A limb-fitting workshop needs a body-powered prosthetic left hand of adult size, mounted on a demonstration handle. People choosing a hand want to see it work first, so a fitter with two sound hands must be able to hold it by the handle and drive it from a shoulder harness. The same hand must later fit a wearer's forearm. It has to close round an egg or a jug handle, with each digit settling on the object, and the wearer must feel and set the grip through the harness. It must come off the handle without tools. It is used indoors and out, bare, and is sometimes left in a hot car.

The workshop makes to order. It has lathes, mills, welding, vacuum forming, several kinds of printer, laser cutting, bending and spring winding, and it can call on moulders, foundries and heat treaters.

| Need | Target or limit |
|---|---|
| Volume | 50 a year |
| Cost to make | 600 euros |
| Mass, complete | 500 g at most |
| Harness pull | 100 N usual, 200 N without damage |
| Cable travel, open to fist | 40 mm at most |
| Index knuckle torque at 100 N, mean over its bend, before friction and return force | 180 N mm |
| Thumb-to-index pinch at 100 N | 15 N |
| Pull to close the empty hand | 40 N at most |
| One digit held open | the others reach 80% of their travel |
| Carried in curled fingers | 3.9 kg |
| Knock on knuckles or back of hand | 60 N |
| Turn at the wrist | 90°, locked at least every 45° |
| Push to release the hand | 12 N at most |
| Finger thickness | 24 mm at most |
| Handle opening, room for four fingers in all | 70 x 35 mm at least |
| Heat | 70 °C |
| Forearm fitting | 1/2-20 UNF stud, 13 mm long; face 57 mm across |
| Harness | 1.6 mm steel cable, 22 mm webbing |

**Design reasoning**

**What one shoulder can give**

The wearer has 100 N and 40 mm to spend, so at most 4 J for five digits. A motor would ease this, but it would cost the feel of the grip, the mass limit and much of the 600 euros. The cable therefore closes the hand directly, springs open it, and as drawn nothing locks it.

The load cases are 200 N on the cable, 38 N from a full jug (3.9 x 9.81), and a 60 N knock 115 mm from the handle's face. About that face the knock makes 60 x 115 = 6.9 N m.

**Sharing the pull among five digits**

If all tendons hang on one bar, the first digit to touch stops the rest. Tilting levers would share the pull. A finger uses about 30 mm of tendon, though, so a lever tilting 45° must be 30 / sin 45° = 42 mm long. Two of these side by side need 84 mm, and the palm gives the mechanism 71 mm.

Floating pulleys need length instead, and the palm has that. The main cable pulls block A. A cord round A pulls B and C. B serves thumb and index. C serves the middle finger and block D, and D serves ring and little finger. At 100 N the thumb, index and middle finger get 25 N each, and ring and little finger 12.5 N.

The blocks slide between two 1.5 mm acetal plates, 6 mm apart, on 2.5 mm pins in 2.8 mm slots. The slots keep them in order when the cords go slack. Their runs are 35, 27.5, 37 and 35.5 mm, which I estimate at 1.5 mm more than a fist needs. The digits' own stops then end the closing, not the slots, as long as stretch and settling knots take up less than that; a trial at 200 N has to show it.

**Torque inside a 24 mm finger**

At the index knuckle the tendon leaves the palm 9 mm behind the pin and enters the finger 6.7 mm ahead of it, 5.3 mm to the palm side. Over 90° this stretch shortens from 15.7 to 4.0 mm, a mean lever of 11.7 / 1.57 = 7.5 mm. At 25 N that gives 187 N mm: 133 with the finger straight and 204 in the fist.

The same sum shows the limit on pinch. With the fingertip about 65 mm from the knuckle, 187 / 65 gives 3 N. Giving all the pull to thumb and index would only double it, and the other fingers would then be dead. I keep the adaptive grip, and the pinch stays weak: 15 N would take 15 x 65 = 975 N mm, or a lever of 975 / 25 = 39 mm, and a 24 mm finger has no room for that.

**Hinges that print, and springs inside them**

Flexible strips would save the pins, but they twist under a side load. Each joint but the thumb's base is instead a slotted ball between the two cheeks of a cup, on a 3 mm stainless pin, with 0.3 mm of play at each side. Shoulders on the back and bevels on the palm side are the stops. In the end joints of index and middle finger each half of the ball bears on 2.4 mm of pin, so at 200 N its half of the tendon's 50 N presses with 25 / (3 x 2.4) = 3.5 MPa, which is low for ABS. One pin diameter serves every joint.

At each joint a torsion spring sits round the pin. The springs of thumb, index and middle finger give 21 N mm when bent. Those of ring and little finger give 11, because these fingers get half the pull and would otherwise lag. With levers near 7 mm, a fist needs 21 / 7 = 3 N per strong tendon, or 12 N at the main cable. Friction comes on top.

Index and middle finger share a knuckle pin, and so do ring and little finger, since there is no way in for a separate inner pin. A shared pin can't be punched out either, so its outer end is tapped M2 for a puller.

**A wrist that turns, locks and lets go**

Screwing the hand straight into the handle meets the thread standard, but turning the hand would then loosen it. The hand keeps its 1/2-20 stud for the forearm. For the handle, a grooved brass adapter goes on the stud and turns in an aluminium collar. A sprung latch drops into the groove, and its end is the button.

The main cable runs beside the wrist axis and would turn the hand, so friction alone won't do. A 3 mm pin in the latch drops into one of four notches in the wrist plate, 30° apart. A knock 40 mm off the axis gives 60 x 40 = 2.4 N m, and the cable, at 200 N on a lever of about 13 mm, adds 2.6. Together that is 278 N at the pin's 18 mm radius, or 39 MPa in shear, where soft steel yields above 100. An O-ring on the adapter holds the hand in by friction while the button is pressed.

The latch spring has a rate of 1.4 N/mm. Compressed 3.5 mm at rest and 6.5 mm when pressed, it gives 4.9 and 9.1 N.

**Fourteen plastic shapes at fifty a year**

The cost aim settles the process. Fourteen mould tools can't be paid back by fifty hands a year, so these pieces are filament prints. PLA softens near 60 °C and fails the hot car; ABS holds to about 90 °C.

Printing shapes the pieces. Every digit segment has a flat on its palm side to lie on, so its layers run lengthwise. The pin holes are drilled, and reamed where they turn. The palm stands on its cuff, so a knock pulls its layers apart. Just past the cuff's floor its shell is about 57 mm across with 2 mm walls, and 60 N at 99 mm gives 5940 / 4590 = 1.3 MPa there, where even poorly bonded ABS layers hold about 10. Where the back is open, a half shell is left, with a section modulus near 735 mm³. Without the cover's help it takes about 60 x 84 / 735 = 7 MPa, which has to be tested. The back of the hand is a separate cover, because the pulleys have to go in from that side.

To save set-ups, index and middle finger share one middle segment, and three fingers share one tip.

**Metal where the load gathers**

The collar and wrist plate are turned and milled from 6061. The stud is 303 stainless. Four M3 screws hold the collar in brass inserts in the handle, and the knock loads the worst of them with about 80 N.

The pulley straps are laser-cut from 0.8 mm aluminium and folded. At 200 N the section beside the tail pin carries 200 / 4.37 = 46 MPa, against a yield of about 190 for 5052-H32.

The hanger joins harness and main cable. Its narrow strips beside the webbing slot are bent by the offset between the two cables, so it is hardened 420 stainless.

**Cables and cords**

The main cable is 1 mm steel. It runs outside the handle and enters the top of the wrist through a curved PTFE tube. Its length is set at a clamp on the hanger. The tendons are 0.8 mm braided polyethylene in 2 mm channels with flared mouths. Each ends in a knot behind a brass bead in a pocket at the fingertip, where its length can be set from outside.

**Putting it together and getting back in**

1. Put the collar, with latch and spring, on the handle.
2. Fit the inserts, liner, wrist plate and adapter to the palm.
3. Pin up the digits and hang them on the palm.
4. Lay in the lower plate and the blocks, thread and knot the cords, and crimp the main cable.
5. Close with the upper plate and the cover.
6. Press the button, push the hand home, and clamp the cable at the hanger.

For service, four screws open the back and give access to every cord and pulley.

**Check against the brief**

- **Volume and cost:** not shown yet; parts and labour must be priced, and the printing hours set against one hand a week. Printing, shared segments, one hinge pin diameter and the absence of a motor serve the aim.
- **Mass:** about 400 g by estimate; to be weighed.
- **200 N pull:** the strap holds by hand calculation; the bending of the hanger's strips has still to be calculated; cords, knots, the cable's clamp and prints to be tested.
- **Cable travel:** met, 35 mm.
- **Knuckle torque:** met, 187 N mm mean.
- **Pinch:** missed, about 3 N against 15 N. Before release the buyer has to say whether 3 N will do.
- **Closing the empty hand:** estimated at 33 N with friction; to be tested.
- **One digit held open:** estimated at 90% in the worst case; to be tested.
- **3.9 kg carried:** missed at the usual 100 N. With the jug's handle 20 mm from the knuckles, the fingers must hold 38 x 20 = 760 N mm plus 64 from the springs. At 100 N they give 610, so the wearer has to pull about 135 N and keep pulling, and the jug drops when the shoulder tires. Before release the main cable needs a lock that the wearer can set and free, proved at 200 N and with a full jug on a slack harness; it adds mass and cost. It has to sit on the hand, since the handle stays behind when the hand goes to a forearm. Its place there, and a grip that holds the 1 mm cable without harming it and lets go under load, have still to be worked out.
- **60 N knock:** the cuff and wrist pin hold by calculation; the palm's floor at the wrist screws, the open back, knuckles and cover to be tested.
- **Wrist turn:** met, 90° in 30° steps, with about 1° of play.
- **Release push:** to be tested. With the cable slack the spring asks 9.1 N, which leaves 2.9 N for friction.
- **Finger thickness:** met for the four fingers, 21.2 mm at the knuckles; the thumb's base is 24.6 mm, a miss by 0.6 if the limit counts the thumb. Unless the buyer exempts it, its head and pin must shrink.
- **Handle opening:** missed. The window is 41 mm deep and 79 mm high in all, in two spans either side of a 7 mm spoke, but the flare behind the wrist runs 26 mm into it. At 35 mm depth that leaves 86 - 35 = 51 mm of height. The flare must be cut from 56 to 36 mm long.
- **Heat:** ABS suits 70 °C; its creep under spring load and the polyethylene cords to be tested.
- **Fittings:** met; 1/2-20 stud 13 mm long once the adapter is off, 57 mm face, 23 mm slot for the webbing and an eye for the 1.6 mm cable.

The joints are open to dirt, and friction in the cords will upset the even sharing somewhat. Both stay open: the buyer has to say whether regular cleaning will do or the joints need sleeves, and the pull in each tendon has to be measured. For bare use outdoors, the blackened screws, washers and knurled nut, the zinc-plated washer and every other part of plain steel must become stainless, or they will rust.

design.py (build123d, millimetres) builds the pieces and their assembly, and ends with product, the parts list, where each made piece names the folder of its shop programs. Part 1 of 2:

FILE: design.py
"""Body-powered prosthetic left hand on a demonstration handle, drawn with its cable pulled and its fist closed."""

import functools
import math
from collections import namedtuple

from build123d import *


# X runs from the handle to the fingers, Z toward the thumb, and the palm faces -Y.
axis_height = 56  # the wrist axis above the floor: half the handle
stand = Pos(0, 0, axis_height)
UP = (Align.CENTER, Align.CENTER, Align.MIN)
DOWN = (Align.CENTER, Align.CENTER, Align.MAX)

# ---- Digit hinges: a slotted ball between the cheeks of a cup.
# In a hinge's frame X runs out along the digit, Y toward its back and Z along the pin.
# head: radius over the cheeks; straight, bent: the angles at its stops; arm: from pin to tendon; pin: its length;
# window: the slot is open over the spring, where the others have a hood.
Hinge = namedtuple("Hinge", "head straight bent arm pin window", defaults=[False])
knuckle = Hinge(10.6, 0, 90, 5.3, None)
large_hinge = Hinge(10.4, 8, 108, 3.8, 20, True)
medium_hinge = Hinge(9.4, 8, 108, 3.8, 18, True)
end_hinge = Hinge(8.6, 6, 76, 3.4, 16)
small_hinge = Hinge(8.1, 6, 76, 3.4, 16)
thumb_base = Hinge(12.3, 0, 60, 6, 24, True)
thumb_end = Hinge(9.4, -20, 60, 5, 18)
play, rough = 0.3, 0.2  # between printed faces that pass each other; more where one is printed on support
stop_gap = 0.8  # degrees left at a stop for the roughness of the print
cup_wall = 2.6  # head radius less ball radius, before the play
tongue, cheek = 0.6, 0.68  # a ball's half width and a cheek's radius, as shares of the head radius
ball_flat = 1.1  # off the ball's palm side
shoulder = 0.8  # a segment starts this much under the head radius
pad = 2.4  # the flat on a segment's palm side lies this much under it
pin_d, pin_free, knurl_d, knurl_l, pin_edge = 3, 3.2, 3.04, 2.5, 0.3  # a pin is free in the ball, and its knurled end bites into one cheek
draw_thread, draw_l = 2, 4  # a knuckle pin can't be punched out, so its outer end is tapped for a puller
dowel_press = 0.03  # of a pin in metal
spring_slot, ball_slot, cup_slot = 5.6, 6.7, 10.5  # width; depth in ball and cup
tendon_d, tendon_hole, tendon_flare = 0.8, 2, 3.2  # braided polyethylene in channels with flared mouths
knot_d, knot_depth, knot_drop = 3.6, 5.5, 1.5  # pocket in each tip, where the tendon's length is set
bead_d, bead_bore, bead_l = 3.3, 1, 2  # the knot bears on a bead, which can't enter the channel

# Return springs, one at each hinge. They are wound to their fullest as drawn, wind_up degrees from free, and unwind as the hand opens.
# Ring and little finger get half the pull of the others, so their springs are half as strong.
Coil = namedtuple("Coil", "wire turns pitch wind_up")
strong_coil = Coil(0.55, 8, 0.59, 175)  # 21 N mm when bent, 10 at a straight knuckle
light_coil = Coil(0.45, 10, 0.48, 260)  # 11 and 7 N mm
leg_angle, long_leg, short_leg, leg_seat = 80, 10, 6.2, 2.6

# ---- Digits. Index and middle finger share a knuckle pin, and so do ring and little finger.
# frame: the inner knuckle, X along the open finger; outward: the way to the outer knuckle
Pair = namedtuple("Pair", "frame outward pitch pin")
pairs = {"upper": Pair(Pos(125, 13, 9.5) * Rot(-1, -4, 0) * Rot(0, 0, 19), 1, 26, 45),
         "lower": Pair(Pos(121, 12, -13) * Rot(-3, 5, 0) * Rot(0, 0, 19), -1, 21.5, 40)}
# twist: of the middle joint about the first segment, so that the tips gather in the palm
Finger = namedtuple("Finger", "pair outer twist lengths hinges")
fingers = {"index": Finger("upper", True, 17, (43, 29, 22), (knuckle, large_hinge, end_hinge)),
           "middle": Finger("upper", False, -1, (48, 29, 22), (knuckle, large_hinge, end_hinge)),
           "ring": Finger("lower", False, -4, (44, 23, 22), (knuckle, medium_hinge, end_hinge)),
           "little": Finger("lower", True, -16, (35, 19, 18), (knuckle, medium_hinge, small_hinge))}
first_belly, middle_belly, tip_taper = -0.4, 0.2, 2
thumb_frame = Pos(65, -36, 39) * Rot(0, 0, -34) * Rot(170, 0, 0)  # X along its first segment
thumb_lengths, thumb_neck, thumb_tip_r = (37, 31), (16, 9.9), 6.2
lug_r, lug_half, lug_floor = 6.5, 6, (11.2, 9.5)  # the mound's lug inside the thumb's ball; depth and radius of the floor that it stands on

# ---- Palm: outlines (y, z) at each x, from the top round the palm side to the back
cuff_x = 9.3
palm_rows = {
    21: [(9, 31), (-6, 33), (-20, 25), (-27, 11), (-28, -3), (-23, -16), (-13, -26), (1, -29), (15, -24), (25, -11), (27, 5), (22, 20)],
    33: [(7, 33), (-7, 35), (-20, 28), (-26, 14), (-25, -1), (-21, -14), (-13, -25), (0, -29), (14, -24), (22, -11), (24, 6), (19, 22)],
    45: [(5, 36), (-10, 39), (-24, 33), (-30, 19), (-24, 2), (-21, -13), (-14, -27), (0, -32), (13, -26), (21, -11), (22, 8), (17, 25)],
    57: [(4, 39), (-15, 44), (-32, 41), (-35, 24), (-21, 4), (-19, -15), (-13, -31), (1, -36), (14, -29), (21, -12), (22, 9), (17, 28)],
    69: [(5, 42), (-15, 47), (-30, 43), (-31, 23), (-16, 4), (-15, -17), (-11, -34), (3, -40), (16, -32), (22, -13), (23, 10), (18, 31)],
    81: [(8, 44), (-9, 46), (-22, 41), (-25, 23), (-11, 3), (-12, -19), (-9, -37), (5, -43), (18, -35), (23, -14), (24, 11), (20, 33)],
    93: [(11, 45), (-2, 46), (-12, 39), (-13, 22), (-6, 2), (-8, -20), (-6, -38), (7, -45), (19, -36), (24, -14), (25, 12), (22, 35)],
    105: [(14, 46), (3, 45), (-4, 37), (-5, 21), (-3, 1), (-4, -20), (-3, -38), (9, -45), (20, -37), (24, -14), (25, 12), (23, 36)],
    117: [(15, 45), (6, 44), (0, 37), (-1, 21), (-1, 1), (-1, -20), (0, -38), (10, -44), (18, -38), (21, -14), (22, 12), (21, 37)],
    129: [(13, 43), (8, 42), (4, 37), (3, 21), (3, 1), (3, -20), (4, -37), (9, -42), (13, -37), (15, -14), (16, 12), (16, 37)]}
wall, root_r = 2, 1  # of palm and cover; fillets at what stands in them
scoop = {-16: [(68, 25), (67, 12), (80, 17), (81, 25)], -38: [(57, 25), (61, 4), (89, 11), (91, 25)]}  # under the thumb: (x, z) at each y
scoop_boss = (73.5, 19, 10.5)  # x, z and radius of the boss behind it
mound_way, mound_depth = (0, -0.8, 0.6), 16  # the mound is solid so far behind the thumb's pin
web_r, web_edge, bridge_r = 6.8, 1.8, 5.5  # between two knuckles, and between the pairs

# ---- Pulley deck: X along the palm, Y toward the thumb, Z toward the palm side
deck = Pos(0, -8.5, 0) * Rot(0, 0, 7) * Rot(90, 0, 0)
plate_t, plate_gap = 1.5, 6  # two guide plates, with the blocks between them
deck_half = plate_gap / 2 + plate_t
plate_outline = [(31.6, 29.8), (56, 35), (91, 36), (99, 21), (109, -20), (90, -35), (54, -21), (31.6, 16)]
plate_corner, slot_w = 3, 2.8
room_front = [(110, 60), (110, -23), (106.5, -27), (106.5, -60)]  # the wall behind the knuckles
cover_rear, seam = 31, 0.4  # the cover on the back of the hand
deck_screws = [(42, 10), (58, -16), (86, -27), (93, 20)]  # four M3 through cover, plates and spacers
post_d, cover_seat, cover_screw_l = 9, 7, 20
# A run takes the taut cords from open hand to fist, and leaves some over for their stretch and their knots; the blocks are drawn with that used up.
# The lanes lie so far apart that no block meets another when a digit is held back.
# A block's axle at the rear end of its lane, its heading, and its run forward as the hand opens
Lane = namedtuple("Lane", "x y heading run")
lanes = {"A": Lane(42.1, 25.1, -11, 35), "B": Lane(62.1, 30.1, 2, 27.5), "C": Lane(54.8, 14.1, -15.5, 37), "D": Lane(73, 0, -30, 35.5)}
sheave_d, sheave_w, sheave_bore, groove_w, cord_r = 8, 3.6, 2.6, 1.5, 3.2
strap_t, strap_gap, strap_r, strap_neck, strap_nose = 0.8, 3.9, 4.2, 3, 4.8  # the cheeks overlap the sheave, so a slack cord stays on
tail, tail_r, block_pin_d, block_pin_l = 6.5, 2.6, 2.5, 8  # axle and tail pin both run in the plates' slots
guide_pin_at, guide_boss_r, guide_gap = (99.5, 28.3, 4.3), 4, (5, 9.5)  # a short hinge pin turns the thumb tendon, which is shut in between two bosses
liner_d, liner_bore, liner_r, liner_from, liner_turn = 4, 2, 17, (18, 33), (15, -25)  # the pale tube that takes the main cable into the wrist
liner_press = 0.08  # the cable draws it into its bed and against the shoulder at the bed's end
ferrule_d, ferrule_l, eye_l = 2.6, 4, 3.6  # crimped on the main cable: one caps its free end, one closes its eye
cable_d, harness_d = 1, 1.6
harness_pull, hardest_pull = 100, 200  # N from the wearer's shoulder
knuckle_torque, knock, payload = 180, 60, 3.9  # N mm at the usual pull, without friction; N on knuckles and cover; kg in the curled fingers, a gallon of milk

# ---- Quick-change wrist: Z along the arm, X toward the release button
wrist = Rot(-8, 0, 0) * Plane((0, 0, 0), x_dir=(0, -1, 0), z_dir=(1, 0, 0)).location
collar_d, collar_l, collar_bore, edge = 57, 9, 19, 0.4
window_half, window_back = 10.4, 25.5
channel_half, channel_depth, channel_front, channel_back, corner_r = 12.7, 4.6, 12, 16.5, 2.2
latch_t, latch_play, latch_run, button_out = 4.4, 0.2, 3, 0.4  # its run frees both the hand and the wrist's turn
latch_spring = dict(wire=0.5, outer=4, active_coils=9, free_length=15, fitted_length=11.5)  # 5 N at rest, 9 pressed
collar_screws = [(x, y) for x in (-7, 7) for y in (-17, 17)]
collar_screw_l, collar_seat = 10, 5.7
wrist_range, wrist_step = 90, 30  # a pin in the latch locks the wrist at each step
index_r, index_pin_l, notch_w, gate_w = 18, 12, 3.2, 3.8  # that pin, and its notches and gate in the wrist plate
wrist_plate_d, wrist_plate_t, wrist_gap = 52, 4, 0.1
wrist_screws_r, wrist_screws_apart, wrist_screw_l, nut_seat = 17.5, 112, 14, 3  # three M4 that leave room for the gate
ring_bore, ring_cord, ring_root, ring_groove_z = 16, 1.5, 16.5, (-3.3, -1.3)  # the friction ring, squeezed 17 %, keeps the hand in while it is turned
stud_d, stud_pitch, stud_l = 12.7, 1.27, 13  # 1/2-20 UNF, as on adult terminal devices
stud_seat, stud_fit, stud_flange, stud_flange_t, stud_bore, stud_relief = 13, 0.03, 17, 1.5, 8, (10.8, 2)  # the seat is knurled
adapter_d, adapter_l, adapter_groove, adapter_nose, driver_slot = collar_bore - 0.05, 16, 16.4, (15, 4), (2, 1.5)
insert_d, insert_l = 4, 5  # M3 heat-set inserts
m3_clear, m3_head, m4_clear, m4_sink = 3.4, 6, 4.5, 9.2

# ---- Handle
handle_l, handle_t, handle_edge = 88, (20, 29), 5.5  # thickness at grip and nose
nose_half, nose_slope, handle_corners = 26, 29, (7, 18)
window_x, window_h, window_r = (-71, -30), 86, 12
spoke = (13, 7)  # between the operator's middle and ring fingers
rib_at, rib_size, rib_top = (-17.5, 2.5), (6, 1.6), 14.2  # a small rib that points at the release button
flare_d, flare_l = 56, 8
nose_room = dict(floor=-27.5, roof=-8, half=10.5, high=45, low=28, bevel=5)

# ---- Hanger: X across the slot toward the hand, Y along the slot, Z away from the handle
hanger = Pos(-95.5, -40, -7) * Rot(90, 0, 0) * Rot(0, 0, -25)
hanger_t, hanger_bend, hanger_half, hanger_base, apex, apex_r, rivet_hole = 1.2, 1.8, 14, 3.8, -12.5, 4.5, 3.1
strap_slot = (23, 2.6)
bolt_x, bolt_z, bolt_l, ear_w, ear_span = 10.5, 6.8, 30, 8, 14.8
sleeve_d, sleeve_bore, sleeve_l = 4.8, 3.1, ear_span - 0.1
flange_t, clamp_washer_t, knurled_h, loop_r = 1, 0.8, 4, 3.2  # the cable loops round the bolt, and a lock nut squeezes it between washer and knurled nut
harness_heading, harness_l = 217, 44  # the harness cable goes on to the wearer's shoulder; it ends here


def polar(r, a):
    return r * math.cos(math.radians(a)), r * math.sin(math.radians(a))


def point(frame, x=0, y=0, z=0):
    return (frame * Pos(x, y, z)).position


def heading(frame, x=0, y=0, z=0):
    return (point(frame, x, y, z) - point(frame)).normalized()


# ---------------------------------------------------------------- hinge features

def bevel(hinge):
    """Each segment's palm side is cut back to this angle from its axis: the two faces meet when the hinge is bent."""
    return (180 - hinge.bent) / 2


def mouth(hinge):
    """From the pin to where the tendon leaves the cup's side."""
    return min(hinge.head - 1.5, 9)


def sector(start, end, half, r=40):
    with BuildPart() as part:
        with BuildSketch():
            Polygon((0, 0), *(polar(r, start + (end - start) * k / 4) for k in range(5)), align=None)
        extrude(amount=half, both=True)
    return part.part


def swing(hinge, half, r=40):
    """The room in which the next segment swings, from the stop on the back to the stop on the palm side."""
    return sector(bevel(hinge) - 180 - stop_gap, 90 - hinge.straight + stop_gap, half, r)


def ball(r, half, flat=-play):
    with BuildPart() as part:
        Sphere(r)
        with Locations((0, flat - r)):
            Box(3 * r, 3 * r, 2 * half, align=(Align.CENTER, Align.MIN, Align.CENTER), mode=Mode.INTERSECT)
    return part.part


def cup_pocket(hinge):
    """For the spring's long leg, which bears on its roof, and for the tendon."""
    with BuildPart() as part:
        with BuildSketch():
            Polygon((1, leg_seat), (-cup_slot, leg_seat), (-cup_slot, 0.5), (-mouth(hinge), -1.2), (-mouth(hinge), -hinge.head - 1), (1, -hinge.head - 1), align=None)
        extrude(amount=spring_slot / 2, both=True)
    return part.part


def ball_pocket(hinge, depth):
    """For the spring's coil, its short leg, which bears on the roof, and the tendon."""
    lean, hood = math.radians(hinge.bent - leg_angle), leg_seat + 2 * play
    roof = [(x, leg_seat / math.cos(lean) + x * math.tan(lean)) for x in (depth, 1)]
    back = [(2.5, 13), (-13, 13)] if hinge.window else [(0, hood), (-13, hood - 13 * math.tan(math.radians(hinge.straight)))]
    with BuildPart() as part:
        with BuildSketch():
            Polygon(*roof, *back, (-13, -13), (depth, -13), align=None)
            Circle(leg_seat + play)
        extrude(amount=spring_slot / 2, both=True)
    return part.part


def cup_room(hinge):
    half = tongue * hinge.head + play
    with BuildPart() as part:
        add(swing(hinge, hinge.head + play / 2, 20))
        Cylinder(cheek * hinge.head, 30, mode=Mode.SUBTRACT)
        add(swing(hinge, half, 20))
        add(ball(hinge.head - cup_wall + play, half))
        add(cup_pocket(hinge))
    return part.part


def cheek_room(hinge):
    with BuildPart() as part:
        Cylinder(cheek * hinge.head + play + rough, 30)
        Box(40, 40, 2 * tongue * hinge.head, mode=Mode.SUBTRACT)
    return part.part


def channel(start, end, end_d=tendon_flare):
    """A tendon's way between two points, flared at its mouths."""
    way = Vector(end) - Vector(start)
    r, length = tendon_hole / 2, way.length
    with BuildPart() as part:
        with BuildSketch(Plane.XZ):
            Polygon((0, -0.6), (tendon_flare / 2, -0.6), (r, 1.4), (r, length - 1.4), (end_d / 2, length + 0.6), (0, length + 0.6), align=None)
        revolve(axis=Axis.Z)
    return part.part.moved(Plane(start, z_dir=way).location)


def add_ball(hinge):
    add(sector(-170, -bevel(hinge), 20), mode=Mode.SUBTRACT)
    add(cheek_room(hinge), mode=Mode.SUBTRACT)
    add(ball(hinge.head - cup_wall - rough, tongue * hinge.head, ball_flat - rough))
    add(ball_pocket(hinge, ball_slot), mode=Mode.SUBTRACT)
    Cylinder(pin_free / 2, 30, mode=Mode.SUBTRACT)


def add_cup(hinge, frame):
    with Locations(frame):
        add(swing(hinge, 20), mode=Mode.SUBTRACT)
        Sphere(hinge.head)
        add(cup_room(hinge), mode=Mode.SUBTRACT)
        Cylinder(pin_d / 2, 30, mode=Mode.SUBTRACT)


def add_pad(depth):
    with Locations((0, -depth, 0)):
        Box(150, 20, 40, align=(Align.CENTER, Align.MAX, Align.CENTER), mode=Mode.SUBTRACT)


def next_hinge(length, twist=0):
    return Pos(length, 0, 0) * Rot(twist, 0, 0)


def tendon_ends(first, second, frame):
    """Where the tendon enters and leaves a segment whose second hinge lies at frame."""
    return Vector(ball_slot, -first.arm), point(frame, -mouth(second), -second.arm)


def knot_ends(hinge, length):
    return Vector(ball_slot, -hinge.arm), Vector(length - knot_depth, -knot_drop)


def thumb_ends():
    return Vector(mouth(thumb_base), -thumb_base.arm), Vector(thumb_lengths[0] - mouth(thumb_end), -thumb_end.arm)


# ---------------------------------------------------------------- digits

def segment(length, first, second, twist, belly):
    r0, r1 = first.head - shoulder, second.head - 0.2
    with BuildPart() as part:
        with BuildSketch():
            with BuildLine():
                ThreePointArc((0, r0), (length / 2, (r0 + r1) / 2 + belly), (length, r1))
                Polyline((length, r1), (length, 0), (0, 0), (0, r0))
            make_face()
        revolve(axis=Axis.X)
        add_ball(first)
        add_cup(second, next_hinge(length, twist))
        add_pad(first.head - pad)
        add(channel(*tendon_ends(first, second, next_hinge(length, twist))), mode=Mode.SUBTRACT)
    return part.part


def tip(length, hinge, end_r):
    r0 = hinge.head - shoulder
    with BuildPart() as part:
        with BuildSketch():
            with BuildLine():
                dome = CenterArc((length - end_r, 0), end_r, 0, 80)
                TangentArc(dome @ 1, (0, r0), tangent=dome % 1)
                Polyline((0, r0), (0, 0), (length, 0))
            make_face()
        revolve(axis=Axis.X)
        add_ball(hinge)
        add_pad(hinge.head - pad)
        start, knot = knot_ends(hinge, length)
        add(channel(start, knot, tendon_hole + 0.4), mode=Mode.SUBTRACT)
        with Locations(Plane(knot, z_dir=(1, 0, 0))):
            Cylinder(knot_d / 2, 2 * knot_depth, align=UP, mode=Mode.SUBTRACT)
    return part.part


def first_segment(name):
    finger = fingers[name]
    return segment(finger.lengths[0], *finger.hinges[:2], finger.twist, first_belly)


def middle_segment(name):
    finger = fingers[name]
    return segment(finger.lengths[1], *finger.hinges[1:], 0, middle_belly)


def fingertip(name):
    finger = fingers[name]
    return tip(finger.lengths[2], finger.hinges[2], finger.hinges[2].head - tip_taper)


def make_index_first_segment():
    return first_segment("index")


def make_middle_first_segment():
    return first_segment("middle")


def make_ring_first_segment():
    return first_segment("ring")


def make_little_first_segment():
    return first_segment("little")


def make_long_middle_segment():
    return middle_segment("middle")


def make_ring_middle_segment():
    return middle_segment("ring")


def make_little_middle_segment():
    return middle_segment("little")


def make_fingertip():
    return fingertip("middle")


def make_little_fingertip():
    return fingertip("little")


def make_thumb_tip():
    return tip(thumb_lengths[1], thumb_end, thumb_tip_r)


def make_thumb_first_segment():
    """Its ball is the fork here, and swings on a lug of the mound."""
    length = thumb_lengths[0]
    with BuildPart() as part:
        with BuildSketch():
            with BuildLine():
                head = CenterArc((0, 0), thumb_base.head, 65, 115)
                neck = Spline(head @ 0, thumb_neck, (length, thumb_end.head - 0.2), tangents=(-(head % 0), (1, 0)))
                Polyline(neck @ 1, (length, 0), head @ 1)
            make_face()
        revolve(axis=Axis.X)
        add_cup(thumb_end, next_hinge(length))
        with BuildSketch():
            Circle(lug_r + play)
            with PolarLocations(0, 2, 180, thumb_base.bent, endpoint=True):
                Rectangle(20, 2 * lug_r + play, align=(Align.MIN, Align.CENTER))
        extrude(amount=lug_half + play, both=True, mode=Mode.SUBTRACT)
        with Locations(Rot(0, 180, 0)):
            add(cup_pocket(thumb_base), mode=Mode.SUBTRACT)
        Cylinder(pin_d / 2, 30, mode=Mode.SUBTRACT)
        add_pad(thumb_neck[1] - shoulder)
        add(channel(*thumb_ends()), mode=Mode.SUBTRACT)
    return part.part


def coil_size(coil):
    """Radius and height of the wire's centre line."""
    return leg_seat - coil.wire / 2, (coil.turns + leg_angle / 360) * coil.pitch


def torsion_spring(coil):
    r, h = coil_size(coil)
    helix = Edge.make_helix(coil.pitch, h, r).moved(Pos(0, 0, h / 2) * Rot(0, 0, 90) * Rot(180, 0, 0))
    with BuildPart() as part:
        with BuildLine() as path:
            leg = Line(helix @ 0 - (long_leg, 0), helix @ 0)
            add(helix)
            Line(helix @ 1, helix @ 1 + polar(short_leg, -leg_angle))
        with BuildSketch(Plane(leg @ 0, z_dir=(1, 0, 0))):
            Circle(coil.wire / 2)
        sweep(path=path.wire())
    return part.part


def make_return_spring():
    return torsion_spring(strong_coil)


def make_light_return_spring():
    return torsion_spring(light_coil)


def knurled_pin(length):
    # The band at its upper end goes in last. Its knurl stands 0.05 higher than the plain band drawn here
    with BuildPart() as part:
        Cylinder(pin_d / 2, length, align=UP)
        with Locations((0, 0, length)):
            Cylinder(knurl_d / 2, knurl_l, align=DOWN)
        ends = part.faces().sort_by(Axis.Z)
        chamfer(ends[0].edges() + ends[-1].edges(), pin_edge)
    return part.part


def knuckle_pin(pair):
    with BuildPart() as part:
        add(knurled_pin(pair.pin))
        with Locations((0, 0, pair.pin)):
            Cylinder(draw_thread / 2, draw_l, align=DOWN, mode=Mode.SUBTRACT)
            Cylinder(0.4 * draw_thread, draw_l + 1.5, align=DOWN, mode=Mode.SUBTRACT)
    return part.part


def make_upper_knuckle_pin():
    return knuckle_pin(pairs["upper"])


def make_lower_knuckle_pin():
    return knuckle_pin(pairs["lower"])


def make_long_hinge_pin():
    return knurled_pin(large_hinge.pin)


def make_medium_hinge_pin():
    return knurled_pin(medium_hinge.pin)


def make_short_hinge_pin():
    return knurled_pin(end_hinge.pin)


def make_thumb_base_pin():
    return knurled_pin(thumb_base.pin)


# ---------------------------------------------------------------- palm and cover

def knuckle_frame(finger):
    pair = pairs[finger.pair]
    return pair.frame * Pos(0, 0, pair.outward * pair.pitch * finger.outer)


def knuckle_pin_frame(pair):
    """At the inner knuckle, with Z the way that the pin comes from."""
    return pair.frame * Rot(90 - 90 * pair.outward, 0, 0)


def lane_frame(name, run=0):
    lane = lanes[name]
    return Pos(lane.x, lane.y) * Rot(0, 0, lane.heading) * Pos(run, 0)


thumb_hinge = thumb_frame * Rot(0, 180, 0)
lug_frame = thumb_hinge * Rot(0, 0, -thumb_base.bent)
lug_root = thumb_base.head + play
guide_r, guide_h = (pin_d + tendon_d) / 2, sum(guide_gap) / 2
guide_pin_frame = deck * Pos(*guide_pin_at) * Rot(-90, 0, 0)
liner_frame = deck * Pos(*liner_from) * Rot(0, 0, liner_turn[0]) * Pos(0, -liner_r) * Rot(0, 0, 90)
liner_arc = liner_turn[0] - liner_turn[1]
wrist_plate_frame = wrist * Pos(0, 0, collar_l + wrist_gap)
wrist_screw_frames = [Rot(0, 0, 180 - wrist_range / 2 + wrist_screws_apart * k) * Pos(wrist_screws_r, 0) for k in (-1, 0, 1)]
# The block that pulls each digit's tendon, and the side of its sheave
tendon_from = {"thumb": ("B", 1), "index": ("B", -1), "middle": ("C", 1), "ring": ("D", 1), "little": ("D", -1)}


def tendon_exit(name):
    """Where a finger's tendon leaves the palm, and the way from there to its sheave with the hand a little closed."""
    block, side = tendon_from[name]
    spot = point(knuckle_frame(fingers[name]), -mouth(knuckle), -knuckle.arm)
    return spot, (point(deck * lane_frame(block, 0.7 * lanes[block].run), 0, side * cord_r) - spot).normalized()


def thumb_tendon_way():
    """From the root of the lug to the guide pin."""
    return point(lug_frame, lug_root, -thumb_base.arm), point(guide_pin_frame * Rot(0, 0, -45), guide_r, 0, guide_h)


def palm_form(inset=0):
    rows = {cuff_x: [polar(collar_d / 2, 72 + 30 * k) for k in range(12)], **palm_rows}
    grid = [[Vector(x, y, z) for y, z in row] for x, row in rows.items()]
    with BuildPart() as part:
        sections = []
        for i, row in enumerate(grid):
            points = []
            for k, p in enumerate(row):
                normal = (row[(k + 1) % 12] - row[k - 1]).cross(grid[min(i + 1, len(grid) - 1)][k] - grid[max(i - 1, 0)][k]).normalized()
                points.append(p - Vector(0, normal.Y, normal.Z) * (inset / (1 - normal.X ** 2)))
            sections.append(Face(Wire([Edge.make_spline(points, periodic=True, parameters=list(range(13)))])))
        loft(sections)
    return part.part


def scoop_form():
    with BuildPart() as part:
        for y, corners in scoop.items():
            with BuildSketch(Plane.XZ.offset(-y)) as outline:
                Polygon(*corners, align=None)
                fillet(outline.vertices(), 2.5)
        loft()
    return part.part


def cover_form(gap=0):
    """All that lies behind the upper guide plate, between cuff and knuckles; in the deck's frame."""
    with BuildPart() as part:
        with BuildSketch(Plane.XY.offset(-deck_half)):
            Polygon(*((x - gap, y) for x, y in room_front[::-1]), (cover_rear + gap, 60), (cover_rear + gap, -60), align=None)
        extrude(amount=40, dir=(0, 0, -1))
    return part.part


@functools.cache
def palm_shell():
    """Palm and cover as one hollow body, with the bosses that stand in it."""
    with BuildPart() as room:
        add(palm_form(wall))
        with BuildSketch(Plane(deck)):
            Polygon(*room_front[::-1], (0, 60), (0, -60), align=None)
        extrude(amount=60, both=True, mode=Mode.INTERSECT)
        with Locations(Plane(thumb_frame.position, z_dir=mound_way) * Pos(0, 0, -mound_depth)):
            Cylinder(collar_d, 30, align=UP, mode=Mode.SUBTRACT)
        with Locations(Plane.XZ.offset(-max(scoop) - wall).location * Pos(*scoop_boss[:2])):
            Cone(scoop_boss[2], scoop_boss[2] + 16, 24, align=UP, mode=Mode.SUBTRACT)
        with Locations(wrist_plate_frame * Pos(0, 0, wrist_plate_t + nut_seat)):
            Cylinder(collar_d, 20, align=DOWN, mode=Mode.SUBTRACT)
        fillet(room.edges(Select.NEW), root_r)
        with Locations(*(deck * Pos(x, y) * Rot(turn, 0, 0) * Pos(0, 0, deck_half) for x, y in deck_screws for turn in (0, 180))):
            Cylinder(post_d / 2, 35, align=UP, mode=Mode.SUBTRACT)
        fillet(room.edges(Select.NEW), root_r)
        for start, height in ((0, guide_gap[0]), (guide_gap[1], 12)):
            with BuildSketch(Plane(guide_pin_frame).offset(start)):
                with Locations((0, -8)):
                    SlotCenterToCenter(16, 2 * guide_boss_r, rotation=90)
            extrude(amount=height, mode=Mode.SUBTRACT)
            fillet(room.edges(Select.NEW), root_r)
        with Locations(liner_frame * Rot(0, 0, -liner_arc) * Pos(liner_r + 5, 10)):
            Box(19, 20, 2 * liner_d, mode=Mode.SUBTRACT)
        fillet(room.edges(Select.NEW), root_r)
        with Locations(*(wrist_plate_frame * Pos(0, 0, wrist_plate_t + nut_seat) * frame for frame in wrist_screw_frames)):
            Cylinder(6, 3, align=UP, mode=Mode.SUBTRACT)
    with BuildPart() as shell:
        add(palm_form())
        add(room.part, mode=Mode.SUBTRACT)
    return shell.part


def make_palm():
    with BuildPart() as part:
        add(palm_shell())
        add(cover_form().moved(deck), mode=Mode.SUBTRACT)
        # Knuckles
        for pair, reach in zip(pairs.values(), (21, knuckle.head + play)):
            with Locations(pair.frame * Pos(0, 0, pair.outward * (35 - reach))):
                add(swing(knuckle, 35), mode=Mode.SUBTRACT)
        for pair in pairs.values():
            with Locations(pair.frame * Pos(0, 0, pair.outward * pair.pitch / 2)):
                Cylinder(web_r, pair.pitch)
        upper, lower = (pair.frame.position for pair in pairs.values())
        with Locations(Plane(lower, z_dir=upper - lower)):
            Cylinder(bridge_r, (upper - lower).length, align=UP)
        with BuildPart(mode=Mode.PRIVATE) as web:
            Cylinder(knuckle.head, pairs["upper"].pitch - 2 * (knuckle.head + play))
            fillet(web.edges().filter_by(GeomType.CIRCLE), web_edge)
        with Locations(pairs["upper"].frame * Pos(0, 0, pairs["upper"].pitch / 2)):
            add(web.part)
        with Locations(*(knuckle_frame(finger) for finger in fingers.values())):
            Sphere(knuckle.head)
            add(cup_room(knuckle), mode=Mode.SUBTRACT)
        with Locations(*(knuckle_pin_frame(pair) for pair in pairs.values())):  # drilled through outer cheek and web; the last cheek only bears the pin
            Cylinder(pin_d / 2, 50, align=UP, mode=Mode.SUBTRACT)
            Cylinder(pin_free / 2, knuckle.head, align=DOWN, mode=Mode.SUBTRACT)
        for name in fingers:
            spot, way = tendon_exit(name)
            with Locations(Plane(spot - way * 2, z_dir=way)):
                Cone(tendon_hole / 2, 3.6, 15, align=UP, mode=Mode.SUBTRACT)
        # Thumb: scoop, seat and lug
        add(scoop_form(), mode=Mode.SUBTRACT)
        with Locations(thumb_frame):
            Sphere(lug_root, mode=Mode.SUBTRACT)
        with Locations(lug_frame * Pos(lug_floor[0], 0) * Rot(0, -90, 0)):
            Cone(lug_floor[1], lug_floor[1] + 2.5, 6, align=UP, mode=Mode.SUBTRACT)
        with BuildSketch(Plane(lug_frame)):
            Circle(lug_r)
            Rectangle(lug_root + 1, 2 * lug_r, align=(Align.MIN, Align.CENTER))
        extrude(amount=lug_half, both=True)
        with BuildPart(mode=Mode.PRIVATE) as slot:
            add(ball_pocket(thumb_base, lug_root))
            Sphere(lug_root + 2, mode=Mode.INTERSECT)
        with Locations(lug_frame):
            add(slot.part, mode=Mode.SUBTRACT)
            Cylinder(pin_free / 2, 2 * lug_half, mode=Mode.SUBTRACT)
        root, turn = thumb_tendon_way()
        with Locations(Plane(root - (turn - root).normalized() * 3, z_dir=turn - root)):
            Cylinder(tendon_flare / 2, (turn - root).length, align=UP, mode=Mode.SUBTRACT)
        with Locations(guide_pin_frame):
            Cylinder(pin_d / 2, 20, align=UP, mode=Mode.SUBTRACT)
        # Liner, inserts and wrist
        with BuildSketch(Plane(liner_frame * Pos(liner_r, 0) * Rot(90, 0, 0))):
            Circle((liner_d - liner_press) / 2)
        revolve(axis=Axis(point(liner_frame), heading(liner_frame, z=-1)), revolution_arc=liner_arc + 5, mode=Mode.SUBTRACT)
        with Locations(*(deck * Pos(x, y, deck_half) for x, y in deck_screws)):
            Cylinder(insert_d / 2, insert_l + 0.8, align=UP, mode=Mode.SUBTRACT)
        with Locations(wrist_plate_frame * Pos(0, 0, wrist_plate_t)):
            Cylinder(wrist_plate_d / 2 + 0.2, 10, align=DOWN, mode=Mode.SUBTRACT)
            Cylinder(stud_flange / 2 + 1, 2 * nut_seat + 2, mode=Mode.SUBTRACT)
            with Locations(*wrist_screw_frames):
                Cylinder(m4_clear / 2, 20, mode=Mode.SUBTRACT)
        with BuildSketch(*(Plane(wrist_plate_frame * Pos(0, 0, wrist_plate_t + nut_seat + 0.2) * frame) for frame in wrist_screw_frames)):
            RegularPolygon(3.65, 6, major_radius=False)
        extrude(amount=4, mode=Mode.SUBTRACT)
    return part.part


def make_back_cover():
    with BuildPart() as part:
        add(palm_shell().moved(deck.inverse()))
        add(cover_form(seam), mode=Mode.INTERSECT)
        with Locations(*((x, y, -deck_half - cover_seat) for x, y in deck_screws)):
            Cylinder(m3_clear / 2, 2 * cover_seat, mode=Mode.SUBTRACT)
            Cylinder(m3_head / 2, 20, align=DOWN, mode=Mode.SUBTRACT)
    return part.part


# ---------------------------------------------------------------- differential

def guide_plate_sketch():
    with BuildSketch() as sketch:
        Polygon(*plate_outline[::-1], align=None)
        fillet(sketch.vertices(), plate_corner)
        for name, lane in lanes.items():
            with Locations(lane_frame(name, (lane.run - tail) / 2)):
                SlotCenterToCenter(lane.run + tail, slot_w, mode=Mode.SUBTRACT)
        with Locations(*deck_screws):
            Circle(m3_clear / 2, mode=Mode.SUBTRACT)
    return sketch.sketch


def make_guide_plate():
    with BuildPart() as part:
        extrude(guide_plate_sketch(), amount=plate_t)
    return part.part


def cheek_sketch():
    """One cheek of a block, up to where its bend starts."""
    with BuildSketch() as sketch:
        Circle(strap_r)
        with Locations((-tail / 2, 0)):
            SlotCenterToCenter(tail, 2 * tail_r)
        fillet(sketch.vertices().filter_by(lambda v: -strap_r < v.X < 0), 2)
        Rectangle(strap_nose - strap_t, strap_neck, align=(Align.MIN, Align.CENTER))
        with Locations((strap_nose - strap_t, 0)):
            Rectangle(5, 20, align=(Align.MIN, Align.CENTER), mode=Mode.SUBTRACT)
    return sketch.sketch


def make_block_strap():
    with BuildPart() as part:
        extrude(cheek_sketch(), amount=strap_gap / 2 + strap_t, both=True)
        Box(30, 30, strap_gap, mode=Mode.SUBTRACT)
        with BuildSketch(Plane.XZ):
            RectangleRounded(2 * (strap_nose + strap_t), strap_gap + 2 * strap_t, 2 * strap_t)
            RectangleRounded(2 * strap_nose, strap_gap, strap_t, mode=Mode.SUBTRACT)
            with Locations((strap_nose - strap_t, 0)):
                Rectangle(20, 20, align=(Align.MAX, Align.CENTER), mode=Mode.SUBTRACT)
        extrude(amount=strap_neck / 2, both=True)
        with Locations((0, 0), (-tail, 0)):
            Cylinder((block_pin_d - dowel_press) / 2, 20, mode=Mode.SUBTRACT)
    return part.part


def make_sheave():
    with BuildPart() as part:
        with BuildSketch(Plane.XZ):
            with Locations((sheave_bore / 2, 0)):
                Rectangle((sheave_d - sheave_bore) / 2, sheave_w, align=(Align.MIN, Align.CENTER))
            with Locations((cord_r - tendon_d / 2 + 2, 0)):
                SlotOverall(4, groove_w, mode=Mode.SUBTRACT)
        revolve(axis=Axis.Z)
    return part.part


def make_liner():
    with BuildPart() as part:
        with BuildSketch(Plane.XZ):
            with Locations((liner_r, 0)):
                Circle(liner_d / 2)
                Circle(liner_bore / 2, mode=Mode.SUBTRACT)
        revolve(axis=-Axis.Z, revolution_arc=liner_arc)
    return part.part


# ---------------------------------------------------------------- wrist

spring_pocket_end = channel_back - latch_run + latch_spring["fitted_length"]
latch_z = (channel_depth - latch_t) / 2


def channel_sketch(inset=0, front=collar_d / 2 + 4, back=channel_back):
    """The latch's way in the collar."""
    wide, narrow = channel_half - inset, window_half - inset
    shoulder_x = channel_front - 2 * inset
    side = [(front, narrow), (shoulder_x + wide - narrow, narrow), (shoulder_x, wide), (-back, wide)]
    with BuildSketch() as sketch:
        Polygon(*side, *((x, -y) for x, y in side[::-1]), align=None)
        fillet(sketch.vertices().filter_by(lambda v: v.X < front - 1), corner_r)
    return sketch.sketch


def spring_pocket_sketch():
    with BuildSketch() as sketch:
        with Locations((-spring_pocket_end - 1, 0)):
            SlotOverall(latch_spring["free_length"], latch_spring["outer"] + 1, align=(Align.MIN, Align.CENTER))
    return sketch.sketch


def window_sketch():
    """The notch in the rim that lets a finger press the latch."""
    with BuildSketch() as sketch:
        with Locations((window_back + 5, 0)):
            RectangleRounded(10, 2 * window_half, corner_r)
    return sketch.sketch


def notch_sketch(spare=0):
    """The index pin's way, from pressed to locked."""
    with BuildSketch() as sketch:
        with Locations((index_r - (latch_run - spare) / 2, 0)):
            SlotCenterToCenter(latch_run + spare, notch_w)
    return sketch.sketch


def gate_sketch():
    """The arc in the wrist plate in which the index pin runs while the button is pressed."""
    with BuildSketch() as sketch:
        with BuildLine(mode=Mode.PRIVATE):
            arc = CenterArc((0, 0), index_r - latch_run, -1.5, 3 - wrist_range)
        SlotArc(arc, gate_w)
    return sketch.sketch


notch_turns = [Rot(0, 0, -a) for a in range(0, wrist_range + 1, wrist_step)]


def make_collar():
    with BuildPart() as part:
        Cylinder(collar_d / 2, collar_l, align=UP)
        Cylinder(collar_bore / 2, collar_l, align=UP, mode=Mode.SUBTRACT)
        chamfer(part.edges().filter_by(GeomType.CIRCLE).filter_by(lambda e: e.radius > collar_bore or e.center().Z > 1), edge)
        extrude(channel_sketch(), amount=channel_depth, mode=Mode.SUBTRACT)
        extrude(spring_pocket_sketch(), amount=channel_depth, mode=Mode.SUBTRACT)
        extrude(window_sketch(), amount=collar_l, mode=Mode.SUBTRACT)
        extrude(notch_sketch(), amount=collar_l, mode=Mode.SUBTRACT)
        with Locations(*((x, y, collar_l) for x, y in collar_screws)):
            CounterBoreHole(m3_clear / 2, m3_head / 2, collar_l - collar_seat)
    return part.part


latch_hole_r = adapter_d / 2 + latch_play
latch_hole_x = latch_hole_r - adapter_groove / 2 - 0.1


def latch_sketch():
    with BuildSketch() as sketch:
        add(channel_sketch(latch_play, back=channel_back - latch_run))
        Circle(collar_d / 2 + button_out, mode=Mode.INTERSECT)
        fillet(sketch.vertices().group_by(Axis.X)[-1 if len(sketch.vertices().group_by(Axis.X)[-1]) > 1 else -2], 1)
        with Locations(((latch_hole_x + latch_run) / 2, 0)):
            SlotCenterToCenter(latch_run - latch_hole_x, 2 * latch_hole_r, mode=Mode.SUBTRACT)
    return sketch.sketch


def make_latch():
    with BuildPart() as part:
        extrude(latch_sketch(), amount=latch_t)
        with Locations((index_r, 0)):
            Cylinder((pin_d - dowel_press) / 2, latch_t, align=UP, mode=Mode.SUBTRACT)
    return part.part


def make_latch_spring():
    with BuildPart() as part:
        Cylinder(latch_spring["outer"] / 2, latch_spring["fitted_length"], align=UP)
        Cylinder(latch_spring["outer"] / 2 - latch_spring["wire"], latch_spring["fitted_length"], align=UP, mode=Mode.SUBTRACT)
    return part.part


def make_wrist_plate():
    with BuildPart() as part:
        Cylinder(wrist_plate_d / 2, wrist_plate_t, align=UP)
        Cylinder(stud_seat / 2, wrist_plate_t, align=UP, mode=Mode.SUBTRACT)
        chamfer(part.edges().filter_by(GeomType.CIRCLE).group_by(Axis.Z)[-1], edge)
        with BuildSketch():
            add(gate_sketch())
            with Locations(*notch_turns):
                add(notch_sketch(latch_play))
        extrude(amount=wrist_plate_t, mode=Mode.SUBTRACT)
        with Locations(*(frame * Rot(180, 0, 0) for frame in wrist_screw_frames)):
            CounterSinkHole(m4_clear / 2, m4_sink / 2, counter_sink_angle=90)
    return part.part


def stud_profile():
    """(radius, z) from the tip to the flange; z = 0 is the wrist plate's outer face."""
    r, relief_r, seat_r = stud_d / 2, stud_relief[0] / 2, (stud_seat + stud_fit) / 2
    return [(r - 0.9, -stud_l), (r, 0.9 - stud_l), (r, 0.3 - stud_relief[1]), (relief_r, 0.3 - stud_relief[1]), (relief_r, 0.3), (r, 0.3), (seat_r, 0.9),
            (seat_r, wrist_plate_t), (stud_flange / 2, wrist_plate_t), (stud_flange / 2, wrist_plate_t + stud_flange_t)]


def make_wrist_stud():
    with BuildPart() as part:
        with BuildSketch(Plane.XZ):
            Polygon((stud_bore / 2, -stud_l), *stud_profile(), (stud_bore / 2, wrist_plate_t + stud_flange_t), align=None)
        revolve(axis=Axis.Z)
    return part.part


adapter_groove_z = (latch_z - 0.05 - collar_l - wrist_gap, channel_depth + 0.1 - collar_l - wrist_gap)


def adapter_profile():
    """(radius, z) from the nose, which pushes the latch aside, to the face that bears on the wrist plate."""
    r = adapter_d / 2
    grooves = [corner for root, (low, high) in ((adapter_groove, adapter_groove_z), (ring_root, ring_groove_z)) for corner in ((r, low), (root / 2, low), (root / 2, high), (r, high))]
    return [(adapter_nose[0] / 2, -adapter_l), (r, adapter_nose[1] - adapter_l), *grooves, (r, 0)]


def make_wrist_adapter():
    with BuildPart() as part:
        with BuildSketch(Plane.XZ):
            Polygon((stud_d / 2, -adapter_l), *adapter_profile(), (stud_d / 2, 0), align=None)
        revolve(axis=Axis.Z)
        with Locations((0, 0, -adapter_l)):
            Box(2 * adapter_d, *driver_slot, align=UP, mode=Mode.SUBTRACT)
    return part.part


# ---------------------------------------------------------------- handle and hanger

def make_handle():
    over = 10
    slope = (axis_height - nose_half) / nose_slope
    side = [(over, nose_half - over * slope), (-nose_slope, axis_height), (-handle_l, axis_height)]
    with BuildPart() as part:
        with BuildSketch(Plane.XZ) as outline:
            Polygon(*side, *((x, -z) for x, z in side[::-1]), align=None)
            for x, r in zip((-handle_l, -nose_slope), handle_corners):
                fillet(outline.vertices().filter_by(lambda v: abs(v.X - x) < 0.01), r)
            with Locations((sum(window_x) / 2, 0)):
                RectangleRounded(window_x[1] - window_x[0], window_h, window_r, mode=Mode.SUBTRACT)
        extrude(amount=handle_t[1], both=True)
        with BuildSketch():
            Polygon(*((x, side * t / 2) for x, t, side in ((-handle_l, handle_t[0], -1), (over, handle_t[1], -1), (over, handle_t[1], 1), (-handle_l, handle_t[0], 1))), align=None)
        extrude(amount=2 * axis_height, both=True, mode=Mode.INTERSECT)
        faces = part.faces().sort_by(Axis.Y)
        fillet([e for e in faces[0].edges() + faces[-1].edges() if e.center().X < over - 0.01], handle_edge)
        split(bisect_by=Plane.YZ, keep=Keep.BOTTOM)
        with BuildSketch(Plane.YZ.offset(window_x[0] - 1)):
            SlotOverall(*spoke)
        extrude(amount=window_x[1] - window_x[0] + 2)
        with BuildSketch():
            Polygon((0, 0), (0, flare_d / 2), (-1.5, flare_d / 2), (-flare_l, handle_t[1] / 2 - 3), (-flare_l, 0), align=None)
        revolve(axis=Axis.X)
        with BuildSketch(Plane.XZ):
            with Locations(rib_at):
                SlotOverall(*rib_size)
        extrude(amount=rib_top)
        floor, roof, half, high, low, cut = nose_room.values()
        with BuildPart(mode=Mode.SUBTRACT):
            with BuildSketch():
                Polygon((floor, -half), (roof - cut, -half), (roof, cut - half), (roof, half - cut), (roof - cut, half), (floor, half), align=None)
            extrude(amount=high, both=True)
            with BuildSketch(Plane.XZ):
                Polygon((floor, -high), (floor + 3, -high), (roof, -low), (roof, low), (floor + 3, high), (floor, high), align=None)
            extrude(amount=half + 1, both=True, mode=Mode.INTERSECT)
        with Locations(wrist):
            Cylinder(adapter_d / 2 + 0.6, cut - roof + 1, align=DOWN, mode=Mode.SUBTRACT)
            with Locations(*collar_screws):
                Cylinder(insert_d / 2, insert_l + 1, align=DOWN, mode=Mode.SUBTRACT)
    return part.part


def hanger_sketch():
    """The flat of the hanger, between the bends of its ears."""
    with BuildSketch() as sketch:
        with BuildLine():
            nose = CenterArc((apex, 0), apex_r, 130, 100)
            Polyline(nose @ 1, (-1.5, -hanger_half), (hanger_base, -hanger_half), (hanger_base, hanger_half), (-1.5, hanger_half), nose @ 0)
        make_face()
        fillet(sketch.vertices().filter_by(lambda v: abs(v.Y) > hanger_half - 1), 2)
        Rectangle(bolt_x + ear_w / 2, ear_span - 2 * hanger_bend, align=(Align.MIN, Align.CENTER))
        fillet(sketch.vertices().filter_by(lambda v: abs(v.X - hanger_base) < 0.01 and abs(v.Y) < ear_span / 2), 1.5)
        SlotOverall(*strap_slot, rotation=90, mode=Mode.SUBTRACT)
        with Locations((apex, 0)):
            Circle(rivet_hole / 2, mode=Mode.SUBTRACT)
    return sketch.sketch


def make_hanger():
    with BuildPart() as part:
        with BuildSketch(Plane.YZ.offset(bolt_x)):
            RectangleRounded(ear_span + 2 * hanger_t, 30, hanger_bend + hanger_t, align=(Align.CENTER, Align.MIN))
            with Locations((0, hanger_t)):
                RectangleRounded(ear_span, 27, hanger_bend, align=(Align.CENTER, Align.MIN), mode=Mode.SUBTRACT)
        extrude(amount=ear_w / 2, both=True)
        with BuildSketch(Plane.XZ):
            with Locations((bolt_x, bolt_z)):
                Circle(ear_w / 2)
                Rectangle(ear_w, bolt_z, align=(Align.CENTER, Align.MAX))
                Circle(m3_clear / 2, mode=Mode.SUBTRACT)
        extrude(amount=ear_span, both=True, mode=Mode.INTERSECT)
        extrude(hanger_sketch(), amount=hanger_t)
    return part.part


def tube(outer, bore, length):
    with BuildPart() as part:
        Cylinder(outer / 2, length, align=UP)
        Cylinder(bore / 2, length, align=UP, mode=Mode.SUBTRACT)
    return part.part


def make_clamp_sleeve():
    return tube(sleeve_d, sleeve_bore, sleeve_l)


# ---------------------------------------------------------------- bought parts

def make_pin(d, length):  # ISO 2338
    with BuildPart() as part:
        Cylinder(d / 2, length, align=UP)
        chamfer(part.edges().filter_by(GeomType.CIRCLE), d / 10)
    return part.part


def add_socket(top, across, depth):
    with BuildSketch(Plane.XY.offset(top)) as socket:
        RegularPolygon(across / 2, 6, major_radius=False)
    extrude(socket.sketch, amount=-depth, mode=Mode.SUBTRACT)


def make_cap_screw(length):  # ISO 4762 M3
    with BuildPart() as part:
        Cylinder(2.75, 3, align=UP)
        chamfer(part.edges().sort_by(Axis.Z)[-1], 0.3)
        Cylinder(1.5, length, align=DOWN)
        add_socket(3, 2.5, 1.6)
    return part.part


def make_sunk_screw(length):  # ISO 10642 M4
    with BuildPart() as part:
        Cone(2, 4.48, 2.48, align=DOWN)
        Cylinder(2, length, align=DOWN)
        add_socket(0, 2.5, 1.8)
    return part.part


def make_button_screw(length):  # ISO 7380 M3
    with BuildPart() as part:
        Cylinder(2.85, 1.65, align=UP)
        fillet(part.edges().sort_by(Axis.Z)[-1], 1.4)
        Cylinder(1.5, length, align=DOWN)
        add_socket(1.65, 2, 1)
    return part.part


def make_lock_nut(d, across, height):  # ISO 10511
    with BuildPart() as part:
        with BuildSketch():
            RegularPolygon(across / 2, 6, major_radius=False)
        extrude(amount=0.8 * d)
        Cylinder(0.47 * across, height, align=UP)
        fillet(part.edges().sort_by(Axis.Z)[-1], 0.5)
        Cylinder(d / 2, height, align=UP, mode=Mode.SUBTRACT)
    return part.part


def make_knurled_nut():  # M3, flat
    with BuildPart() as part:
        with BuildSketch():
            Polygon(*(polar(6 - 0.4 * (k % 2), 7.5 * k) for k in range(48)), align=None)
            Circle(1.5, mode=Mode.SUBTRACT)
        extrude(amount=knurled_h)
    return part.part


def make_insert():  # M3, heat-set
    with BuildPart() as part:
        Cylinder(insert_d / 2, insert_l, align=DOWN)
        Cylinder(1.5, insert_l, align=DOWN, mode=Mode.SUBTRACT)
    return part.part


def make_rivet(grip):  # 3 mm, as set
    with BuildPart() as part:
        with BuildSketch(Plane.XZ):
            with BuildLine():
                RadiusArc((0, 1.8), (2.6, 0), 2.8)
                Polyline((2.6, 0), (1.5, 0), (1.5, -grip), (2.6, -grip))
                RadiusArc((2.6, -grip), (0, -grip - 1.8), 2.8)
                Line((0, -grip - 1.8), (0, 1.8))
            make_face()
        revolve(axis=Axis.Z)
    return part.part


eye_shank = (5, 14)


def make_harness_eye():  # a flat eye whose shank is crimped twice on the harness cable
    with BuildPart() as part:
        with BuildSketch():
            Circle(3)
            Rectangle(eye_shank[0] + 0.5, 2.4, align=(Align.MIN, Align.CENTER))
            Circle(rivet_hole / 2, mode=Mode.SUBTRACT)
        extrude(amount=1)
        with BuildSketch(Plane.XY.offset(0.5)):
            with Locations((eye_shank[0], 0)):
                Rectangle(eye_shank[1] - eye_shank[0], 1.7, align=(Align.MIN, Align.MIN))
            with Locations((eye_shank[0] + 1.5, 0)):
                Rectangle(eye_shank[1], harness_d / 2, align=(Align.MIN, Align.MIN), mode=Mode.SUBTRACT)
            with Locations(*((eye_shank[0] + 3 * k, 2.4) for k in (1, 2))):
                Circle(1.1, mode=Mode.SUBTRACT)
        revolve(axis=Axis((0, 0, 0.5), (1, 0, 0)))
    return part.part


def make_friction_ring():  # as stretched into its groove
    with BuildPart() as part:
        Torus((ring_root + collar_bore) / 4, ring_cord / 2)
    return part.part


# ---------------------------------------------------------------- places

def finger_frames(finger):
    """The frames of a finger's three hinges, and of the three segments that they carry."""
    hinges, segments = [knuckle_frame(finger)], []
    for hinge, length, twist in zip(finger.hinges, finger.lengths, (finger.twist, 0, 0)):
        segments.append(hinges[-1] * Rot(0, 0, -hinge.bent))
        hinges.append(segments[-1] * next_hinge(length, twist))
    return hinges[:3], segments


hinge_at, segment_at = ({name: finger_frames(finger)[k] for name, finger in fingers.items()} for k in (0, 1))
hinge_at["thumb"] = [thumb_hinge, thumb_frame * next_hinge(thumb_lengths[0])]
segment_at["thumb"] = [thumb_frame, hinge_at["thumb"][1] * Rot(0, 0, -thumb_end.bent)]
block_at = {name: deck * lane_frame(name) for name in lanes}
bolt_frame = hanger * Pos(bolt_x, 0, bolt_z) * Rot(-90, 0, 0)
eye_frame = hanger * Pos(apex, 0, hanger_t) * Rot(0, 0, harness_heading)
ear_face = ear_span / 2 + hanger_t
clamp_z = ear_face + flange_t + knurled_h + cable_d / 2


def at(frame, x=0, y=0, z=0):
    return [round(v, 3) for v in point(stand * frame, x, y, z)]


def along(frame, x=0, y=0, z=0):
    return [round(v, 5) for v in heading(frame, x, y, z)]


def scaled(way, by):
    return [by * v for v in way]


# ---------------------------------------------------------------- digits as links

# For each hinge: its joint, the body and copy that it moves, and its pin
Link = namedtuple("Link", "joint body copy pin hinge")
digit_copies = {"index": ("Index first segment-1", "Long middle segment-1", "Fingertip-1"), "middle": ("Middle first segment-1", "Long middle segment-2", "Fingertip-2"),
                "ring": ("Ring first segment-1", "Ring middle segment-1", "Fingertip-3"), "little": ("Little first segment-1", "Little middle segment-1", "Little fingertip-1")}
digit_pins = {"index": ("Upper knuckle pin-1", "Long hinge pin-1", "Short hinge pin-1"), "middle": ("Upper knuckle pin-1", "Long hinge pin-2", "Short hinge pin-2"),
              "ring": ("Lower knuckle pin-1", "Medium hinge pin-1", "Short hinge pin-3"), "little": ("Lower knuckle pin-1", "Medium hinge pin-2", "Short hinge pin-4")}
links = {name: [Link(f"{name} {joint}", f"{name} {body}", *rest) for joint, body, *rest in
                zip(("knuckle", "middle joint", "end joint"), ("first segment", "middle segment", "tip"), digit_copies[name], digit_pins[name], finger.hinges)] for name, finger in fingers.items()}
links["thumb"] = [Link("thumb base", "thumb first segment", "Thumb first segment-1", "Thumb base pin-1", thumb_base),
                  Link("thumb end joint", "thumb tip", "Thumb tip-1", "Medium hinge pin-3", thumb_end)]
palm_link = Link("wrist", "palm", "Palm-1", None, None)
all_hinges = [(name, k, chain[k - 1] if k else palm_link, link) for name, chain in links.items() for k, link in enumerate(chain)]
sprung_by = {"Return spring": (strong_coil, ("index", "middle", "thumb")), "Light return spring": (light_coil, ("ring", "little"))}
coil_of = {name: coil for coil, names in sprung_by.values() for name in names}
spring_of = {link.joint: f"{piece}-{n}" for piece, (_, names) in sprung_by.items() for n, link in enumerate((link for name in names for link in links[name]), 1)}
bead_of = {name: f"Tendon bead-{n}" for n, name in enumerate(links, 1)}
tip_lengths = {**{name: finger.lengths[2] for name, finger in fingers.items()}, "thumb": thumb_lengths[1]}
bead_at = {name: segment_at[name][-1] * Pos(length - knot_depth, -knot_drop) * Rot(0, 90, 0) for name, length in tip_lengths.items()}


def travel(link):
    return link.hinge.bent - link.hinge.straight


def cup_and_ball(parent, link):
    """The link with the cheeks, which holds pin and spring, and the one that turns on the pin."""
    return (link, parent) if link.hinge is thumb_base else (parent, link)


def spring_entry(name, k, parent, link):
    (cup, ball_side), (coil_r, coil_h) = cup_and_ball(parent, link), coil_size(coil_of[name])
    return {"copy": spring_of[link.joint], "from": [cup.body, at(hinge_at[name][k], -long_leg, coil_r, coil_h / 2)],
            "to": [ball_side.body, at(hinge_at[name][k] * Rot(0, 0, -leg_angle), short_leg, coil_r, -coil_h / 2)]}


def way_in(name, k):
    """A ball goes into its cup midway between the two segments."""
    return along(hinge_at[name][k] * Rot(0, 0, -links[name][k].hinge.bent / 2), x=1)


def digit_steps(name):
    steps = [{"put": [links[name][0].copy]}]
    for k, link in list(enumerate(links[name]))[1:]:
        steps += [{"put": [spring_of[link.joint]], "from": along(hinge_at[name][k], x=1), "travel": 25},
                  {"put": [link.copy], "from": way_in(name, k), "travel": 25},
                  {"put": [link.pin], "from": along(hinge_at[name][k], z=1), "travel": 25}]
    return [*steps, {"put": [bead_of[name]], "from": along(bead_at[name], z=1), "travel": 8}]


def knuckle_steps(pair):
    names = [name for name, finger in fingers.items() if finger.pair == pair]
    return [*({"group": name, "steps": digit_steps(name)} for name in names),
            {"put": [spring_of[links[name][0].joint] for name in names], "from": along(pairs[pair].frame, x=1), "travel": 25},
            {"put": [f"@{name}" for name in names], "from": way_in(names[0], 0), "travel": 60},
            {"put": [links[names[0]][0].pin], "from": along(pairs[pair].frame, z=pairs[pair].outward), "travel": 55}]


# ---------------------------------------------------------------- cords

def stop_at(body, spot, way):
    return [body, at(Pos(spot)), [round(v, 4) for v in way.normalized()]]

def backward(stops):
    return [[body, spot, scaled(way, -1)] for body, spot, way in stops[::-1]]


def tendon(name):
    """From where it leaves the deck to the knot in the tip."""
    if name == "thumb":
        root, turn = thumb_tendon_way()
        stops = [stop_at("palm", point(guide_pin_frame * Rot(0, 0, a), guide_r, 0, guide_h), heading(guide_pin_frame * Rot(0, 0, a), y=-1)) for a in (90, 22, -45)]
        stops.append(stop_at("palm", root + (turn - root).normalized(), root - turn))
        runs = [thumb_ends(), knot_ends(thumb_end, thumb_lengths[1])]
    else:
        finger, (spot, way) = fingers[name], tendon_exit(name)
        stops = [stop_at("palm", spot + way * 2, -way)]
        runs = [*(tendon_ends(*finger.hinges[k:k + 2], next_hinge(finger.lengths[k], finger.twist * (k == 0))) for k in (0, 1)), knot_ends(finger.hinges[2], finger.lengths[2])]
    for link, frame, (start, end) in zip(links[name], segment_at[name], runs):
        way = (end - start).normalized()
        stops += [stop_at(link.body, point(frame, *spot), heading(frame, *way)) for spot in (start + way * 1.5, end - way * 1.5)]
    return [*stops, *(stop_at(link.body, point(bead_at[name], z=z), heading(bead_at[name], z=1)) for z in (0, bead_l + 1))]


def round_sheave(block, upper, lower):
    """A cord that comes in by the stops upper, passes behind the block's sheave and leaves by the stops lower."""
    angles = []
    for stops, side in ((upper, 1), (lower, -1)):
        to = point((stand * block_at[block]).inverse(), *stops[0][1])
        angles.append(math.degrees(math.atan2(to.Y, to.X) + side * math.acos(cord_r / math.hypot(to.X, to.Y))) % 360)
    frames = [block_at[block] * Rot(0, 0, angles[0] + (angles[1] - angles[0]) * k / 3) for k in range(4)]
    return [*backward(upper), *(stop_at(f"block {block}", point(frame, cord_r), heading(frame, y=1)) for frame in frames), *lower]


def tail_pin(block, source):
    """A cord from source ends in a spliced eye on the block's tail pin."""
    pin = point(block_at[block], -tail)
    way = (pin - source).normalized()
    return [stop_at(f"block {block}", pin - way * (block_pin_d / 2 + 0.3), way)]


def link_to(block, parent, side):
    return tail_pin(block, point(block_at[parent], 0, side * cord_r))


cable_entry = point(liner_frame * Pos(liner_r, 0), -0.6, 6) + Vector(0, -1, 0)
clamp_exit = point(bolt_frame, 4.5, 6, clamp_z + 1.9)
pull_way = (clamp_exit - cable_entry).normalized()
pull_run = lanes["A"].run
liner_end, main_pin = point(liner_frame * Rot(0, 0, -liner_arc), liner_r), point(block_at["A"], -tail)
eye_frame_a = Plane(main_pin, x_dir=liner_end - main_pin, z_dir=heading(deck, z=1)).location
ferrule_at = [eye_frame_a * Pos(eye_l, 0) * Rot(0, 90, 0), Plane(point(bolt_frame, 12, -loop_r, clamp_z - 5), z_dir=heading(bolt_frame, 1, 0, -3)).location]


def main_cable():
    """From its free end, round the clamp bolt, over the collar and through the liner to its eye on block A."""
    looped = [bolt_frame * Rot(0, 0, a) for a in (270, 195, 120)]
    lined = [liner_frame * Rot(0, 0, -liner_arc * k / 2) for k in range(3)]
    eye = [eye_frame_a * Rot(0, 0, a) for a in (70, 180, 290)]
    return [*(stop_at("hanger", point(ferrule_at[1], z=z), heading(ferrule_at[1], z=-1)) for z in (ferrule_l, 0)),
            stop_at("hanger", point(bolt_frame, 5.5, -loop_r, clamp_z), heading(bolt_frame, -1)),
            *(stop_at("hanger", point(frame, loop_r, 0, clamp_z), heading(frame, y=-1)) for frame in looped),
            stop_at("hanger", point(looped[-1], loop_r, -2, clamp_z), heading(looped[-1], y=-1)),
            stop_at("hanger", clamp_exit, -pull_way),
            stop_at("palm", cable_entry, -pull_way),
            *(stop_at("palm", point(frame, liner_r), heading(frame, y=-1)) for frame in lined),
            *(stop_at("block A", point(ferrule_at[0], z=z), heading(ferrule_at[0], z=-1)) for z in (ferrule_l, 0)),
            *(stop_at("block A", point(frame, (block_pin_d + cable_d) / 2), heading(frame, y=1)) for frame in eye),
            stop_at("block A", point(ferrule_at[0]), heading(ferrule_at[0], z=1))]


def numbered(piece, first, last=None):
    return [f"{piece}-{n}" for n in range(first, (last or first) + 1)]


def made(piece, material, finish):
    return {"folder": piece.lower().replace(" ", "_"), "material": material, "finish": finish}


def printed(piece):
    return made(piece, "ABS", "black plastic")


def stainless(piece, grade="stainless steel 303"):
    return made(piece, grade, "stainless steel")


if __name__ == "__main__":
    def pin_at(digit, k):
        return stand * hinge_at[digit][k] * Pos(0, 0, -(links[digit][k].hinge.pin) / 2)

    def knuckle_pin_at(pair):
        return stand * knuckle_pin_frame(pair) * Pos(0, 0, (pair.pitch - pair.pin) / 2)

    def springs_at(piece):
        return [stand * frame for name in sprung_by[piece][1] for frame in hinge_at[name]]

    long_middle, finger_end, spring, light_spring = make_long_middle_segment(), make_fingertip(), make_return_spring(), make_light_return_spring()
    guide_plate, strap, sheave = make_guide_plate(), make_block_strap(), make_sheave()
    insert = make_insert()
    assembly = Compound(children=[
        stand * make_handle(),  # Handle-1
        stand * wrist * make_collar(),  # Collar-1
        *[stand * wrist * Pos(x, y) * insert for x, y in collar_screws],  # Insert
        *[stand * wrist * Pos(x, y, collar_seat) * make_cap_screw(collar_screw_l) for x, y in collar_screws],  # Collar screw
        stand * wrist * Pos(0, 0, latch_z) * make_latch(),  # Latch-1
        stand * wrist * Pos(index_r, 0, latch_z) * make_pin(pin_d, index_pin_l),  # Index pin-1
